**Hand-over: replacement condenser for a compact pickup**

I visited a wholesaler who supplies independent garages. They need an air conditioning condenser, which stands ahead of the radiator and turns hot R134a gas into liquid. They want 20,000 a year. Our works cost must stay under €30.

**Duty**
- Reject at least 9 kW in air at 2.5 m/s, with 25 K between condensing and air temperature.
- Pressure cut-out is at 3.1 MPa. Hold 5.9 MPa proof without lasting set, and do not burst below 8.8 MPa.
- Gas arrives at up to 120 °C.
- Survive ten winters of road salt and 10 g vertical shocks.
- Weigh at most 3.5 kg dry.
- Measure at most 700 mm wide and 100 mm deep, everything included.

**What it meets in the vehicle**
- Four upright M6 screws, 524 mm apart across. Their seats face each other 546 mm apart in height. Screws wander ±2 mm across; the upper seats adjust in height before tightening.
- Gas line (12.7 mm): joint face 145 mm above the centre of the mounts, 306 mm to one side, 37 mm back, pointing outward and 40° rearward.
- Liquid line (9.5 mm): joint face 93 mm up, 300 mm to the other side, 26 mm back, pointing straight rearward.
- Each line has a nipple reaching 10 mm in, with a 1.78 mm O-ring on a groove of 11.15 mm (gas) or 8.05 mm (liquid). An M8 nut sits 19 mm above the nipple, at the gas line leaning 27° rearward. It is tightened to 8 N m.
- A support for the gas line needs two M6 clearance holes, 39 mm apart, on a face parallel to that line and 32 mm in front of its axis.
- A fitter may lean on either joint with 100 N.

Ports must arrive dry and closed, and open without tools.

We make vehicle heat exchangers. Our fin machine cannot cut louvres, and our press cannot pierce far round a tube.

## Design

**What the duty and the mounts fix**

The mounts allow a core face of about 0.50 x 0.47 m, or 0.233 m². Air at 2.5 m/s through it carries 0.233 x 2.5 x 1.15 x 1.007 = 0.67 kW/K, so 25 K offers 16.8 kW at most. The core must capture 54 % of that to reach 9 kW.

The cases that size the metal are 5.9 MPa proof, 8.8 MPa burst, 8 N m on each nut, 100 N on each stud and a 10 g shock. The shock is 2.95 kg x 98 m/s² = 289 N, counted as 150 N a header.

**Getting the heat out within 3.5 kg**

1. *Aluminium throughout the core.* The tubes and fins hold 0.78 litre of metal, which is 2.1 kg. In copper that is 6.9 kg. At half the gauge it is still 3.5 kg, the whole allowance.

2. *Many flat tubes in parallel between two upright headers.* The alternative is one tube folded to and fro. The first pass here has 233 mm² of gas passage. One tube 16 mm deep with that passage stands at least 15 mm high and, with the same 8.2 mm fins, blanks nearly two thirds of the face. The 46 parallel tubes are 1.8 mm high at 10 mm pitch and blank 18 %.

3. *Three passes of 23, 14 and 9 tubes.* The refrigerant shrinks as it condenses, so each pass needs less passage. One baffle in each header sets the passes. Gas enters the top half, and liquid leaves at the bottom of the far header.

4. *Offset-strip fins.* Louvres are ruled out by our machine. The 0.1 mm foil is lanced into four strips 4 mm long, alternate strips standing half a pitch on, so the boundary layer restarts at each. The legs stand 1 mm apart and give 47 x 498 x 8.1 x 16 x 2 = 6.1 m² of surface.

**Holding the pressure in soft metal**

5. *One furnace pass for every aluminium joint.* There are 92 tube ends. Joined singly at 10 s each they take 15 minutes a unit, about €10 at €40 an hour, a third of the cost limit. Brazing at about 600 °C anneals everything, so I count on 40 MPa yield and 110 MPa tensile in 3003, and on the same yield in pieces bought as 6063-T6.

6. *Round headers, 20.64 x 1.8 mm, in 3003 clad with 4045 filler.* A flat tank wall of the same gauge, 16 mm across, would see 5.9 x 16² / (2 x 1.8²) = 233 MPa at proof. The round wall sees 28 MPa. Between the slots, 10 mm of header carries 503 N on 14.4 mm², or 35 MPa before the brazed tubes take their share. That is the tightest number under pressure. A 1.6 mm wall would save about 26 g, but it would see 40 MPa there, which is the yield limit.

7. *Flat tube in 1050, sprayed with zinc.* Twelve ports lie between 0.45 mm webs that tie the faces together; at 8.8 MPa a web carries 8.8 x 0.8 / 0.45 = 16 MPa. The zinc corrodes before the wall does. Each end stands 1 mm past the header's axis, clear of the filler. That leaves about 97 mm² for flow along the header, more than the inlet neck's 86 mm².

**Carrying the core and the fitter's spanner**

8. *Corner blocks that are also the header caps.* Separate caps and lugs would double the brazed pieces at each corner. Each 6063 block has a blind socket for the header. A painted steel bracket straddles it on two M5 bolts, which stop it turning. The brackets go on after the furnace and so keep their strength. Their 12 x 6.6 mm slots give an M6 screw ±3 mm across.

9. *Inlet neck, 15.88 x 2.7 mm, straight out at 40°.* The nut's 8 N m twists it to 13 MPa in shear, against about 23 at yield. 100 N at the stud's tip, 78 mm from the header, bends it to 25 MPa. A plate with a saddle spreads the load over 70 mm of header, and its flange carries the two holes for the line support.

10. *Outlet pipe up the outside of the far header.* Liquid collects at the bottom, but the line's joint is 293 mm higher. A 9.525 x 1.6 mm pipe makes the climb with two bends. Its block is brazed to a U-shaped plate that clasps the header and forms a closed box with it, so the pipe does not carry the nut's torque alone.

11. *One extrusion for both fitting blocks.* Only the bores and the sawn length differ: 25 mm at the inlet, 29 mm at the outlet. Sealing bores of 14 and 10.8 mm squeeze the O-rings by 20 and 23 % before stretch. The M8 studs engage 16.5 mm, two diameters.

**Making 20,000 a year**

- Flat tubes: extruded, zinc-sprayed, straightened from coil and cut. The ports are all alike.
- Fins: lanced and folded from clad foil, at one height and pitch.
- Headers: cut from clad tube, slots milled because the press cannot reach. Each slot has a funnel mouth, since 46 tubes must enter at once.
- Side plates, inlet and outlet plates, brackets: progressive dies. Each is one thickness with bend radii of at least that.
- Baffles: blanked from 3.04 mm clad sheet, the gauge of the outlet plate.
- Corner and fitting blocks: sawn from extrusions, then machined.
- Neck: sawn and coped. Pipe: CNC bent soft, at one radius of two diameters.
- Studs: cold formed, rolled, hardened, zinc plated. Caps: moulded LDPE.
- Bought: M5 x 35 bolts, M5 lock nuts, and 4047 filler rings for the two seats where bare tube meets bare block.

**Assembly**

1. Lay the tubes in comb guides; add fins and side plates.
2. Push on the headers until they stop on the side plates' feet; insert the baffles.
3. Slide the outlet plate over its header's end, then fit the corner blocks.
4. Add inlet plate, neck, filler ring and inlet block; then pipe, filler ring and outlet block. Tack them.
5. Flux, dry, braze under nitrogen, and leak test with helium.
6. Fit the studs with thread locker rated for 170 °C, then brackets, bolts, nuts and caps.

**Check against the brief**

- 9 kW: to be tested. I estimate about 10 kW.
- 5.9 MPa proof: to be tested. The slot row works out at 35 MPa against 40 at yield.
- 8.8 MPa burst: to be tested. The slot row works out at 52 MPa against 110 tensile.
- Gas at 120 °C: met. The locker is rated for 170 °C, and the 3.1 MPa cut-out pressure puts only 18 MPa in the slot row, against about 36 at yield at that heat. The lock nuts' nylon rings are good to 120 °C and sit outside the gas.
- Ten winters of salt: to be tested.
- 10 g vertical: to be tested. With equal shares and centred screws, the bracket's web sees 112 MPa. A screw 2 mm off centre raises that to about 140, where plain DC01 steel can yield, so the brackets are pressed from HC340LA steel, which yields at about 340 MPa and costs a little more.
- 3.5 kg: met, 2.95 kg.
- 700 x 100 mm: met, about 636 x 94 mm over studs, pipe and outlet block.
- Mounts, joint positions and line support: met. The slots are 524 mm apart, on seats 546 mm apart, and give ±3 mm for the ±2 mm asked. The gas joint's face lies 145 mm up, 306 out and 37 back, the liquid joint's 93 up, 300 out and 26 back. The support's holes are 39 mm apart, on a face 32 mm in front of the gas line's axis.
- 8 N m: met at the neck. The outlet plate's web is estimated at 31 MPa, to be tested. A nut pulled to 20 N m would leave a set at both joints, so the fitter should hold the block.
- 100 N on a stud: to be tested. The outlet block touches its plate's flat on a strip 10.3 mm wide. At the stud's tip the load puts about 16 MPa on that strip if the pipe gives no help, against 40 at yield. A block 25 mm long, like the inlet's, would touch on only 6.3 mm and see about 42 MPa. The extra length puts the pipe's upper bend about 4 mm further forward.
- Dry, closed ports: to be tested. I estimate a pull of 23 to 28 N on the caps.
- €30: not costed. The single furnace pass, the shared extrusion and the blocks that double as caps serve it.

One more trade-off: the filler needs gaps of about 0.05 mm a side, so the header tube must be ordered sized to 0.05 mm, which costs more than ordinary stock.

To the buyer: the unit must pass the tests still open above, and be costed against the €30, before we release it.

design.py (build123d, millimetres) builds the pieces and their assembly, and ends with product, the parts list, where each made piece names the folder of its shop programs. Its other words: bodies: what moves as one, the first standing still; joins: how the copies of a body hold; order: each copy with the way it comes from, and how far; stands: false if it is held, hung or bolted down; mounted: what a wall, door or bench holds; part_of: the larger machine; yearly: how many are made in a year; spec: the ratings, loads, sizes and flows of such a product.

FILE: design.py
"""Parallel-flow air conditioning condenser: a brazed aluminium core with three passes, on four bolted steel brackets."""
from math import radians, tan

from build123d import *
from build123d.topology import SkipClean


# Core. The headers run along x; +x is the top in the vehicle. All the aluminium is brazed in one pass of the furnace.
core_z = 65.4
header_y = 262
header_d, header_wall = 20.637, 1.8  # 13/16 inch tube, sized to 0.05 inside and out
header_r = header_d / 2
braze_gap = 0.05  # a side, filled by the melted cladding
tube_count, tube_pitch = 46, 10
tube_w, tube_h, tube_wall = 16, 1.8, 0.35  # height and wall
tube_slot = (tube_w + 2 * braze_gap, tube_h + 2 * braze_gap)
port_count, port_pitch, port_w, port_r = 12, 1.25, 0.8, 0.2
tube_length = 2 * (header_y + 1)  # the ends pass the headers' axes, so the bores stop a sliding tube while both ends are clear of the filler
slot_lead, lead_slope = 0.35, tan(radians(30))  # a side: each slot's mouth is a funnel for its tube
nose_y, nose_w = 5.5, 1.6  # the funnel at a slot's two ends: where it begins, from the header's axis, and its width
fin_t, fin_pitch, fin_count = 0.1, 1, 498
fin_strip = 4  # the foil is lanced into offset strips, which break up the air's boundary layer in place of louvres
fin_h = tube_pitch - tube_h
fin_span = (fin_count - 1) * fin_pitch
stack_x = (tube_count + 1) * tube_pitch / 2 - tube_h / 2

# Side plates. A tongue at each end is folded in to a foot, which stops the header at its depth on the tubes and is brazed on it.
side_t, side_leg, side_length = 1.21, 8, 484
tongue_w, foot_y = 10, header_y - header_r

# Baffles: one divides each header, brazed flush in a slit.
baffle_t = 3.04
slit_w = baffle_t + 2 * braze_gap
first_pass, last_pass = 23, 9  # tubes; the other 14 are the second pass
inlet_slit = (tube_count / 2 - first_pass) * tube_pitch
outlet_slit = (tube_count / 2 - last_pass) * tube_pitch  # this header is turned end for end

# Corner mounts. Each block is also the cap of its header's end.
corner_x = 247
corner_l, corner_w, corner_h, corner_r = 18, 25, 23, 3
socket_d, socket_depth, socket_lead = header_d + 2 * braze_gap, 4.5, 0.3
header_length = 2 * (corner_x - corner_l / 2 + socket_depth)
bolt_d, bolt_length, bolt_hole, bolt_pitch = 5, 35, 5.5, 13  # tightened to 3 N m, which the annealed block bears
bracket_t, bracket_bend, bracket_tip_r = 1.9, 2, 3
bracket_play = 0.25  # over the faced block, before paint
bracket_h = corner_h + bracket_play + 2 * bracket_t
bracket_reach, web_w = 26, 19
bracket_taper = (corner_l / 2 - 2, bracket_reach - 2 * bracket_t - bracket_bend)  # where the arms narrow, from and to
mount_slot = (12, 6.6)  # for an M6 bolt of the vehicle

# Support plates
tilt = 40  # the inlet plate's flange and the inlet port point this far below the core's plane
plate_t, plate_w, plate_bend, plate_tip_r = 2.28, 70, 2.5, 3
plate_wrap, plate_lip = 98, 2.5
plate_top, plate_reach, plate_flange = 12, 35, 23
plate_hole, plate_holes_x, plate_hole_at = 6.5, (-14, 25), 15
inlet_plate_x, outlet_plate_x = 167, 100
clasp_reach, clasp_wrap, clasp_lip = 28, 23, 3.1  # the outlet plate is a U that clasps its header and carries the outlet block
clasp_t, clasp_bend = 3.04, 3.1  # soft-temper sheet, stout enough for the nut's torque
clasp_r = header_r + braze_gap

# Line fittings. Each line of the vehicle brings an M8 nut (8 N m) and a nipple with a 1.78 O-ring:
# AS568-013 on a groove of 11.15 at the inlet, AS568-011 on 8.05 at the outlet
block_w, inlet_block_h, outlet_block_h, stud_offset = 20, 25, 29, 19  # the outlet block is longer, to bear on more of its plate's flat
inlet_bore, outlet_bore, bore_depth, lead_in = 14, 10.8, 11, 0.8
inlet_passage, outlet_passage, seat_depth = 10.5, 7.5, 10
filler_wire, filler_well = 1.6, 1.2  # a ring of filler lies in a countersink at the mouth of each block's seat
stud_d, stud_pitch, stud_in, stud_out, stud_chamfer = 8, 1.25, 16.5, 26, 0.8
tip_af, tip_length = 5, 5
tap_drill, tap_depth, tap_hole_depth, tap_mouth = 6.8, 18.6, 21, 8.4
inlet_x, inlet_face, inlet_roll = 145, 57, 27
neck_d, neck_wall, neck_hole = 15.875, 2.7, 16  # 5/8 inch tube, stout enough for the nut's torque
neck_start, neck_end = 7, inlet_face - inlet_block_h + seat_depth  # from the header's axis
pipe_d, pipe_wall, pipe_bend, pipe_hole = 9.525, 1.6, 19, 9.6  # 3/8 inch tube, thick-walled for its long free span
pipe_x, pipe_start = -200, 6  # it leaves the last pass
pipe_top, outlet_x = 26, 93
outlet_face = 26  # below the header's axis: the outlet block lies behind the core

# Shipping caps
cap_d, cap_t, cap_crown, cap_wall, cap_fillet = 19, 1.2, 0.4, 0.9, 0.5
skirt_length, skirt_play, skirt_draft, brim_draft = 8, 0.2, 0.5, 0.2
band_squeeze, band_ramp, band_z = 0.2, 1, (-6.5, -3)  # a raised band grips the bore, lightly enough for a finger's pull
ring_r, ring_w, ring_t, ring_z = 11, 3.4, 1.6, 8

inlet_frame = Pos(0, -header_y, core_z)
outlet_frame = Pos(0, header_y, core_z) * Rot(0, 0, 180)
neck_place = Pos(inlet_x, 0, 0) * Rot(90 + tilt, 0, 0)
pipe_place = Pos(-pipe_x, 0, 0) * Rot(90, 0, 0)
inlet_port = inlet_frame * neck_place * Pos(0, 0, inlet_face) * Rot(0, 0, -inlet_roll)
pipe_y = -clasp_reach - block_w / 2
outlet_port = outlet_frame * Pos(-outlet_x, pipe_y, -outlet_face) * Rot(0, 180, 0)

# The pipe's corner points, about the outlet header's axis
pipe_points = [Vector(-pipe_x, -pipe_start, 0), Vector(-pipe_x, pipe_y, 0), Vector(-outlet_x, pipe_y, pipe_top),
               Vector(-outlet_x, pipe_y, outlet_block_h - seat_depth - outlet_face)]


def make_flat_tube():
    with BuildPart() as tube:
        with BuildSketch():
            SlotOverall(tube_w, tube_h)
            with GridLocations(port_pitch, 0, port_count, 1):
                RectangleRounded(port_w, tube_h - 2 * tube_wall, port_r, mode=Mode.SUBTRACT)
        extrude(amount=tube_length / 2, both=True)
    return tube.part


def make_fin():
    """One wave of all the strips, repeated along the tube. Every second strip stands half a pitch further on."""
    with BuildPart() as wave:
        for strip in range(tube_w // fin_strip):
            up = strip % 2 * fin_pitch / 2
            with BuildSketch(Plane.XZ.offset(-strip * fin_strip)):
                Rectangle(2 * fin_pitch, fin_t, align=Align.MIN)
                with Locations((up, 0)):
                    Rectangle(fin_pitch + fin_t, fin_h, align=Align.MIN)
                with Locations((up + fin_t, 0)):
                    Rectangle(fin_pitch - fin_t, fin_h - fin_t, align=Align.MIN, mode=Mode.SUBTRACT)
            extrude(amount=-fin_strip)
    last = split(wave.part, Plane.YZ.offset(fin_pitch + fin_t), Keep.BOTTOM)
    with BuildPart() as fin:
        add([Pos(i * fin_pitch - fin_t / 2, 0, 0) * (wave.part if i < fin_count - 2 else last) for i in range(0, fin_count, 2)], clean=False)
    return fin.part


def header(slit_x, port, port_d):
    """Slots face +y; the baffle enters from -y. The wall is kept as eight lengthwise faces."""
    with BuildPart() as slot:
        for y in (0, header_r):
            with BuildSketch(Plane.XZ.offset(-y)):
                SlotOverall(tube_slot[0] + 2 * (y - nose_y) * lead_slope, nose_w, rotation=90)
        loft()
        with BuildSketch(Plane.XZ):
            SlotOverall(*tube_slot, rotation=90)
        extrude(amount=-header_d)
        mouth = tube_slot[1] / 2 + slot_lead
        with BuildSketch(), Locations((0, header_r)):
            Polygon((0, -mouth / lead_slope), (2 * mouth, mouth / lead_slope), (-2 * mouth, mouth / lead_slope), align=None)
        extrude(amount=header_r / 2, both=True)
    with BuildSketch() as wall, Locations((0, header_r - header_wall / 2)):
        Rectangle(header_length, header_wall)
    with BuildPart() as tube, SkipClean():
        for start in range(0, 360, 45):
            revolve(wall.face().rotate(Axis.X, start), Axis.X, 45, clean=False)
        with GridLocations(tube_pitch, 0, tube_count, 1):
            add(slot.part, mode=Mode.SUBTRACT, clean=False)
        with BuildSketch(Plane.XZ), Locations((slit_x, 0)):
            Rectangle(slit_w, 2 * header_d)
        extrude(amount=header_d, mode=Mode.SUBTRACT, clean=False)
        with BuildSketch(Plane(port)):
            Circle(port_d / 2)
        extrude(amount=header_d, mode=Mode.SUBTRACT, clean=False)
    return tube.part


def make_inlet_header():
    return header(inlet_slit, neck_place, inlet_passage)


def make_outlet_header():
    return header(outlet_slit, pipe_place, pipe_hole)


def make_baffle():
    """The small half fills the bore, the large half closes the slit."""
    with BuildPart() as baffle:
        with BuildSketch():
            Circle(header_r)
            split(bisect_by=Plane.XZ)
            Circle(header_r - header_wall - braze_gap)
        extrude(amount=baffle_t)
    return baffle.part


def make_side_plate():
    with BuildPart() as plate:
        with BuildSketch(Plane.YZ):
            with Locations((0, side_leg)):
                RectangleRounded(tube_w, 2 * side_leg, 2 * side_t)
                RectangleRounded(tube_w - 2 * side_t, 2 * (side_leg - side_t), side_t, mode=Mode.SUBTRACT)
            split(bisect_by=Plane.XZ.offset(-side_leg))
        extrude(amount=side_length / 2, both=True)
        with BuildSketch(Plane.XZ):
            with Locations((0, side_t - side_leg)):
                RectangleRounded(2 * foot_y, 2 * side_leg, 2 * side_t)
                RectangleRounded(2 * (foot_y - side_t), 2 * (side_leg - side_t), side_t, mode=Mode.SUBTRACT)
            split(bisect_by=Plane.XZ.offset(side_leg - side_t), keep=Keep.BOTTOM)
        extrude(amount=tongue_w / 2, both=True)
    return plate.part


def make_corner_block():
    with BuildPart() as block:
        with BuildSketch():
            RectangleRounded(corner_l, corner_w, corner_r)
        extrude(amount=corner_h / 2, both=True)
        with GridLocations(0, bolt_pitch, 1, 2):
            Hole(bolt_hole / 2)
        with BuildSketch(), Locations((-corner_l / 2, 0)):
            Polygon((0, 0), (socket_depth, 0), (socket_depth, socket_d / 2), (socket_lead / lead_slope, socket_d / 2), (0, socket_d / 2 + socket_lead), align=None)
        revolve(axis=Axis.X, mode=Mode.SUBTRACT)
    return block.part


def make_corner_bracket():
    outside = bracket_bend + bracket_t
    with BuildPart() as bracket:
        with BuildSketch(Plane.XZ):
            RectangleRounded(2 * bracket_reach, bracket_h, outside)
            RectangleRounded(2 * (bracket_reach - bracket_t), bracket_h - 2 * bracket_t, bracket_bend, mode=Mode.SUBTRACT)
        extrude(amount=corner_w / 2, both=True)
        with BuildSketch() as plan:
            edge = [(-corner_l / 2, corner_w / 2), (bracket_taper[0], corner_w / 2), (bracket_taper[1], web_w / 2), (bracket_reach, web_w / 2)]
            Polygon(*[(x, -y) for x, y in edge], *reversed(edge), align=None)
            fillet(plan.vertices().group_by(Axis.X)[0], bracket_tip_r)
        extrude(amount=bracket_h, both=True, mode=Mode.INTERSECT)
        with GridLocations(0, bolt_pitch, 1, 2):
            Hole(bolt_hole / 2)
        with BuildSketch(Plane.YZ):
            SlotOverall(*mount_slot)
        extrude(amount=bracket_reach, mode=Mode.SUBTRACT)
    return bracket.part


def make_inlet_plate():
    """About the header's axis: a saddle under the header, a web, a shelf and a sloping flange."""
    back, setback = header_r + plate_t, (plate_bend + plate_t) * tan(radians(tilt / 2))
    flange = Plane(Pos(0, -plate_reach, plate_top) * Rot(tilt, 0, 0))
    with BuildPart() as plate:
        with BuildSketch(Plane.YZ):
            with BuildLine():
                saddle = CenterArc((0, 0), back, 180, plate_wrap)
                Line(saddle @ 1, saddle @ 1 + (saddle % 1) * plate_lip)
                web = Line((-back, 0), (-back, plate_top - plate_t - plate_bend))
                knee = JernArc(web @ 1, web % 1, plate_bend, 90)
                shelf = Line(knee @ 1, (setback - plate_reach, plate_top - plate_t))
                brow = JernArc(shelf @ 1, shelf % 1, plate_bend, tilt)
                Line(brow @ 1, brow @ 1 + (brow % 1) * (plate_flange - setback))
                offset(amount=plate_t, side=Side.LEFT)
            make_face()
        extrude(amount=plate_w / 2, both=True)
        fillet(plate.edges().filter_by(Axis((0, 0, 0), flange.z_dir)).group_by(Axis.Y)[0], plate_tip_r)
        with Locations(flange), Locations([(x, -plate_hole_at) for x in plate_holes_x]):
            Hole(plate_hole / 2, plate_t)
        with BuildSketch(Plane(Pos(-inlet_plate_x, 0, 0) * neck_place)):
            Circle(neck_hole / 2)
        extrude(amount=header_d, mode=Mode.SUBTRACT)
    return plate.part


def make_outlet_plate():
    """About the header's axis. With both legs brazed on the header it is a closed box, which takes the nut's torque."""
    with BuildPart() as plate:
        with BuildSketch(Plane.YZ):
            with BuildLine():
                saddle = CenterArc((0, 0), clasp_r, 90 - clasp_wrap, clasp_wrap)
                Line(saddle @ 0 - (saddle % 0) * clasp_lip, saddle @ 0)
                leg = Line(saddle @ 1, (clasp_t + clasp_bend - clasp_reach, clasp_r))
                knee = JernArc(leg @ 1, leg % 1, clasp_bend, 90)
                Line(knee @ 1, (clasp_t - clasp_reach, 0))
                offset(amount=clasp_t, side=Side.RIGHT)
            make_face()
        extrude(amount=plate_w / 2, both=True)
        mirror(about=Plane.XY)
    return plate.part


def make_inlet_neck():
    """It passes through the plate's saddle, and its coped end sits on the header."""
    with BuildPart() as neck:
        with BuildSketch(Plane.XY.offset(neck_start)):
            Circle(neck_d / 2)
            Circle(neck_d / 2 - neck_wall, mode=Mode.SUBTRACT)
        extrude(amount=neck_end - neck_start)
        Cylinder(header_r, header_d, rotation=(0, 90, 0), mode=Mode.SUBTRACT)
    return neck.part


def make_liquid_pipe():
    with BuildPart() as pipe:
        with BuildLine():
            FilletPolyline(*pipe_points, radius=pipe_bend)
        with BuildSketch(Plane(pipe_points[0], z_dir=(0, -1, 0))):
            Circle(pipe_d / 2)
            Circle(pipe_d / 2 - pipe_wall, mode=Mode.SUBTRACT)
        sweep()
    return pipe.part


def fitting_block(bore, passage, seat, block_h):
    """Both blocks are cut from one extrusion. The joint face is z = 0, with the port on the z axis."""
    with BuildPart() as block:
        with BuildSketch(), Locations((stud_offset / 2, 0)):
            SlotCenterToCenter(stud_offset, block_w)
        extrude(amount=-block_h)
        Hole(passage / 2, block_h)
        CounterSinkHole(bore / 2, bore / 2 + lead_in, bore_depth, 60)
        with Locations(Plane.XY.offset(-block_h).reverse()):
            CounterSinkHole(seat / 2, seat / 2 + filler_well, seat_depth, 90)
        with Locations((stud_offset, 0)):
            Hole(tap_drill / 2, tap_hole_depth)
            CounterSinkHole(stud_d / 2, tap_mouth / 2, tap_depth, 60)
    return block.part


def make_inlet_block():
    return fitting_block(inlet_bore, inlet_passage, neck_hole, inlet_block_h)


def make_outlet_block():
    return fitting_block(outlet_bore, outlet_passage, pipe_hole, outlet_block_h)


def filler_ring(tube_d, seat, block_h):
    """The wire ring as it leaves the furnace: it has run down the seat, and the rest fills the countersink and stands as a fillet."""
    rim = seat / 2 + filler_well
    rise = rim - tube_d / 2
    with BuildPart() as ring:
        with BuildSketch(Plane.XZ), Locations((0, -block_h)):
            Polygon((tube_d / 2, -rise), (rim, 0), (tube_d / 2, rise), align=None)
        revolve(axis=Axis.Z)
    return ring.part


def make_inlet_filler_ring():
    return filler_ring(neck_d, neck_hole, inlet_block_h)


def make_outlet_filler_ring():
    return filler_ring(pipe_d, pipe_hole, outlet_block_h)


def make_stud():
    """z = 0 is the block's joint face."""
    with BuildPart() as stud:
        with Locations((0, 0, (stud_out - stud_in) / 2)):
            Cylinder(stud_d / 2, stud_in + stud_out)
        chamfer(stud.edges().filter_by(GeomType.CIRCLE), stud_chamfer)
        with BuildSketch(Plane.XY.offset(stud_out)):
            RegularPolygon(tip_af / 2, 6, major_radius=False)
        extrude(amount=tip_length)
    return stud.part


def shipping_cap(bore):
    root, crest, taper = (bore - skirt_play) / 2, (bore + band_squeeze) / 2, skirt_length * tan(radians(skirt_draft))
    with BuildPart() as cap:
        with BuildSketch(Plane.XY.offset(ring_z)), Locations((ring_r, 0)):
            SlotOverall(ring_w, ring_t)
        revolve(axis=Axis((0, 0, ring_z), (0, 1, 0)))
        split(bisect_by=Plane.XY)
        with BuildSketch(Plane.XZ) as half:
            Polygon((0, 0), (root - cap_wall, 0), (root - cap_wall + taper, -skirt_length), (root, -skirt_length),
                    (root, band_z[0] - band_ramp), (crest, band_z[0]), (crest, band_z[1]), (root, band_z[1] + band_ramp),
                    (root, 0), (cap_d / 2, brim_draft), (cap_d / 2, cap_t), (0, cap_t + cap_crown), align=None)
            fillet([v for v in half.vertices() if abs(v.Y) < 0.01 and 1 < v.X < root + 0.01], cap_fillet)
        revolve(axis=Axis.Z)
    return cap.part


def make_inlet_cap():
    return shipping_cap(inlet_bore)


def make_outlet_cap():
    return shipping_cap(outlet_bore)


def make_bolt():
    """ISO 4762 M5."""
    with BuildPart() as bolt:
        Cylinder(4.25, 5, align=(Align.CENTER, Align.CENTER, Align.MIN))
        Cylinder(bolt_d / 2, bolt_length, align=(Align.CENTER, Align.CENTER, Align.MAX))
        chamfer([bolt.edges().sort_by(Axis.Z)[i] for i in (0, -1)], 0.5)
        with BuildSketch(Plane.XY.offset(5)):
            RegularPolygon(2, 6, major_radius=False)
        extrude(amount=-2.5, mode=Mode.SUBTRACT)
    return bolt.part


def make_nut():
    """ISO 10511 M5: its nylon ring locks it against the vehicle's shaking."""
    with BuildPart() as nut:
        Cylinder(4.7, 4.7, align=(Align.CENTER, Align.CENTER, Align.MIN))
        chamfer(nut.edges().filter_by(GeomType.CIRCLE), 0.65)
        with Locations((0, 0, 4.7)):
            Cone(3.75, 3.2, 1.5, align=(Align.CENTER, Align.CENTER, Align.MIN))
        with BuildSketch():
            RegularPolygon(4, 6, major_radius=False)
            Circle(bolt_d / 2, mode=Mode.SUBTRACT)
        extrude(amount=6.2, mode=Mode.INTERSECT)
    return nut.part


if __name__ == "__main__":
    flat_tube, fin, side_plate, baffle = make_flat_tube(), make_fin(), make_side_plate(), make_baffle()
    corner_block, bracket, bolt, nut, stud = make_corner_block(), make_corner_bracket(), make_bolt(), make_nut(), make_stud()
    ends = [Pos(0, 0, core_z) * Rot(0, 0, turn) for turn in (180, 0)]
    corners = [end * Pos(corner_x, y, 0) for end in ends for y in (-header_y, header_y)]
    bolts = [corner * Pos(0, y, 0) for corner in corners for y in (-bolt_pitch / 2, bolt_pitch / 2)]
    slits = [frame * Pos(x - baffle_t / 2, 0, 0) for frame, x in ((inlet_frame, inlet_slit), (outlet_frame, outlet_slit))]
    assembly = Compound(children=[
        *[Pos((i - (tube_count - 1) / 2) * tube_pitch, 0, core_z) * Plane.ZX.location * flat_tube for i in range(tube_count)],  # Flat tube
        *[Pos(i * tube_pitch - stack_x, -fin_span / 2, core_z - tube_w / 2) * Plane.YZ.location * fin for i in range(tube_count + 1)],  # Fin
        *[end * Plane.YZ.offset(stack_x).location * side_plate for end in ends],  # Side plate
        inlet_frame * make_inlet_header(),  # Inlet header-1
        outlet_frame * make_outlet_header(),  # Outlet header-1
        *[slit * Rot(0, 90, 0) * baffle for slit in slits],  # Baffle
        *[corner * corner_block for corner in corners],  # Corner block
        inlet_frame * Pos(inlet_plate_x, 0, 0) * make_inlet_plate(),  # Inlet plate-1
        outlet_frame * Pos(-outlet_plate_x, 0, 0) * make_outlet_plate(),  # Outlet plate-1
        inlet_frame * neck_place * make_inlet_neck(),  # Inlet neck-1
        outlet_frame * make_liquid_pipe(),  # Liquid pipe-1
        inlet_port * make_inlet_filler_ring(),  # Inlet filler ring-1
        outlet_port * make_outlet_filler_ring(),  # Outlet filler ring-1
        inlet_port * make_inlet_block(),  # Inlet block-1
        outlet_port * make_outlet_block(),  # Outlet block-1
        *[port * Pos(stud_offset, 0, 0) * stud for port in (inlet_port, outlet_port)],  # Stud
        inlet_port * make_inlet_cap(),  # Inlet cap-1
        outlet_port * make_outlet_cap(),  # Outlet cap-1
        *[corner * bracket for corner in corners],  # Corner bracket
        *[place * Pos(0, 0, -bracket_h / 2) * Rot(180, 0, 0) * bolt for place in bolts],  # Bolt
        *[place * Pos(0, 0, bracket_h / 2) * nut for place in bolts],  # Nut
    ])


def copies(name, count):
    return [f"{name}-{i + 1}" for i in range(count)]


def made(name, material, finish="aluminium", **more):
    return {name: {"folder": name.lower().replace(" ", "_"), "material": material, "finish": finish, **more}}


def way(place):
    return list(Plane(place).z_dir)


def in_port(place):
    return list((place * Pos(0, 0, -bore_depth)).position)


yellow_zinc = "#c9a24e zinc steel"
cut_out_bar = 31  # the highest pressure in service
clad, extruded = "aluminium 3003 brazing sheet", "aluminium 6063-T6"
tubing = "aluminium 3003-H14"
tubes, fins, sides = copies("Flat tube", tube_count), copies("Fin", tube_count + 1), copies("Side plate", 2)
baffles, blocks, brackets = copies("Baffle", 2), copies("Corner block", 4), copies("Corner bracket", 4)
headers = ["Inlet header-1", "Outlet header-1"]
walls = [sides[0], *tubes, sides[1]]
# Cladding is the filler, and a ring where bare tube meets a bare block. The tacks that hold blocks and plates in the furnace are not listed
brazed = [
    *[(wall, tank) for wall in walls for tank in headers],
    *[(wave, wall) for i, wave in enumerate(fins) for wall in walls[i:i + 2]],
    *zip(baffles, headers),
    *zip(blocks, [headers[1], headers[0], *headers]),
    ("Inlet plate-1", headers[0]), ("Inlet neck-1", headers[0]), ("Inlet neck-1", "Inlet plate-1"), ("Inlet block-1", "Inlet neck-1"),
    ("Outlet plate-1", headers[1]), ("Liquid pipe-1", headers[1]), ("Outlet block-1", "Liquid pipe-1"), ("Outlet block-1", "Outlet plate-1"),
    ("Inlet filler ring-1", "Inlet neck-1"), ("Inlet filler ring-1", "Inlet block-1"),
    ("Outlet filler ring-1", "Liquid pipe-1"), ("Outlet filler ring-1", "Outlet block-1"),
]
stud_hole = [{"male": False, "d": stud_d, "pitch": stud_pitch, "from": [stud_offset, 0, 0], "to": [stud_offset, 0, -tap_depth]}]

product = {
    "name": "Vehicle air conditioning condenser",
    "yearly": 20000,

    "pieces": {
        **made("Flat tube", "aluminium 1050-H14", "zinc-sprayed aluminium"),
        **made("Fin", clad),
        **made("Side plate", clad),
        **made("Inlet header", tubing, "4045-clad aluminium"),
        **made("Outlet header", tubing, "4045-clad aluminium"),
        **made("Baffle", clad),
        **made("Corner block", extruded),
        **made("Inlet plate", clad),
        **made("Outlet plate", clad),
        **made("Inlet neck", extruded),
        **made("Liquid pipe", extruded),
        **made("Inlet block", extruded, threads=stud_hole),
        **made("Outlet block", extruded, threads=stud_hole),
        **made("Stud", "bolt steel 23MnB4", "zinc steel", threads=[{"male": True, "d": stud_d, "pitch": stud_pitch, "from": [0, 0, -stud_in], "to": [0, 0, stud_out]}]),
        **made("Inlet cap", "LDPE", "#2f8fd8 plastic", flexible=True),
        **made("Outlet cap", "LDPE", "#2f8fd8 plastic", flexible=True),
        **made("Corner bracket", "steel HC340LA", "black paint"),
        "Inlet filler ring": {"bought": f"braze ring 4047 {neck_d} x {filler_wire}", "material": "aluminium 4047", "finish": "aluminium"},
        "Outlet filler ring": {"bought": f"braze ring 4047 {pipe_d} x {filler_wire}", "material": "aluminium 4047", "finish": "aluminium"},
        "Bolt": {"bought": f"ISO4762 M{bolt_d}x{bolt_length}", "finish": yellow_zinc},
        "Nut": {"bought": f"ISO10511 M{bolt_d}", "finish": yellow_zinc},
    },
    "bodies": {"condenser": []},
    "joins": [
        *[[*pair, "braze"] for pair in brazed],
        ["Stud-1", "Inlet block-1", "glue"], ["Stud-2", "Outlet block-1", "glue"],  # high-strength thread locker for 170 C, DIN 267-27
        ["Inlet cap-1", "Inlet block-1", "press"], ["Outlet cap-1", "Outlet block-1", "press"],
    ],

    "order": [
        {"group": "core", "steps": [
            {"put": tubes},  # laid in the comb guides of the core builder
            {"put": fins, "from": [0, 0, 1], "travel": 30},
            {"put": sides[:1], "from": [-1, 0, 0], "travel": 30},
            {"put": sides[1:], "from": [1, 0, 0], "travel": 30},
            {"put": headers[:1], "from": [0, -1, 0], "travel": 30},
            {"put": headers[1:], "from": [0, 1, 0], "travel": 30},
            {"put": baffles[:1], "from": [0, -1, 0], "travel": 30},
            {"put": baffles[1:], "from": [0, 1, 0], "travel": 30},
            {"put": ["Outlet plate-1"], "from": [1, 0, 0], "travel": 200},  # slid on over the header's end
            {"put": blocks[:2], "from": [-1, 0, 0], "travel": 30},
            {"put": blocks[2:], "from": [1, 0, 0], "travel": 30},
            {"put": ["Inlet plate-1"], "from": way(inlet_port), "travel": 30},
            {"put": ["Inlet neck-1"], "from": way(inlet_port), "travel": 40},
            {"put": ["Inlet filler ring-1"], "from": way(inlet_port), "travel": 30},
            {"put": ["Inlet block-1"], "from": way(inlet_port), "travel": 30},
            {"put": ["Liquid pipe-1"], "from": [0, 1, 0], "travel": 60},
            {"put": ["Outlet filler ring-1"], "from": way(outlet_port), "travel": 30},
            {"put": ["Outlet block-1"], "from": way(outlet_port), "travel": 40},
        ]},
        {"put": ["@core"]},
        {"put": ["Stud-1"], "from": way(inlet_port), "travel": 30},
        {"put": ["Stud-2"], "from": way(outlet_port), "travel": 30},
        {"put": brackets[:2], "from": [-1, 0, 0], "travel": 40},
        {"put": brackets[2:], "from": [1, 0, 0], "travel": 40},
        {"put": copies("Bolt", 8), "from": [0, 0, -1], "travel": 45},
        {"put": copies("Nut", 8), "from": [0, 0, 1], "travel": 20},
        {"put": ["Inlet cap-1"], "from": way(inlet_port), "travel": 20},
        {"put": ["Outlet cap-1"], "from": way(outlet_port), "travel": 20},
    ],
    "stands": False,
    "mounted": brackets,
    "part_of": "vehicle air conditioning system",
    "spec": {
        "grams": 2950,
        "mates": [["Stud-1", "M8"], ["Stud-2", "M8"]],
        "loads": [
            *[{"in": name, "bar": cut_out_bar} for name in (*headers, tubes[0], "Inlet neck-1", "Liquid pipe-1")],
            *[{"on": name, "newtons": 100, "way": list(Plane(port).y_dir)} for name, port in (("Stud-1", inlet_port), ("Stud-2", outlet_port))],  # a fitter's hand
            *[{"on": name, "newtons": 150, "way": [-1, 0, 0]} for name in headers],  # a road shock of 10 g
        ],
        "flows": [{"of": "refrigerant R134a", "bar": cut_out_bar, "in": in_port(inlet_port), "out": in_port(outlet_port)}],
    },
}
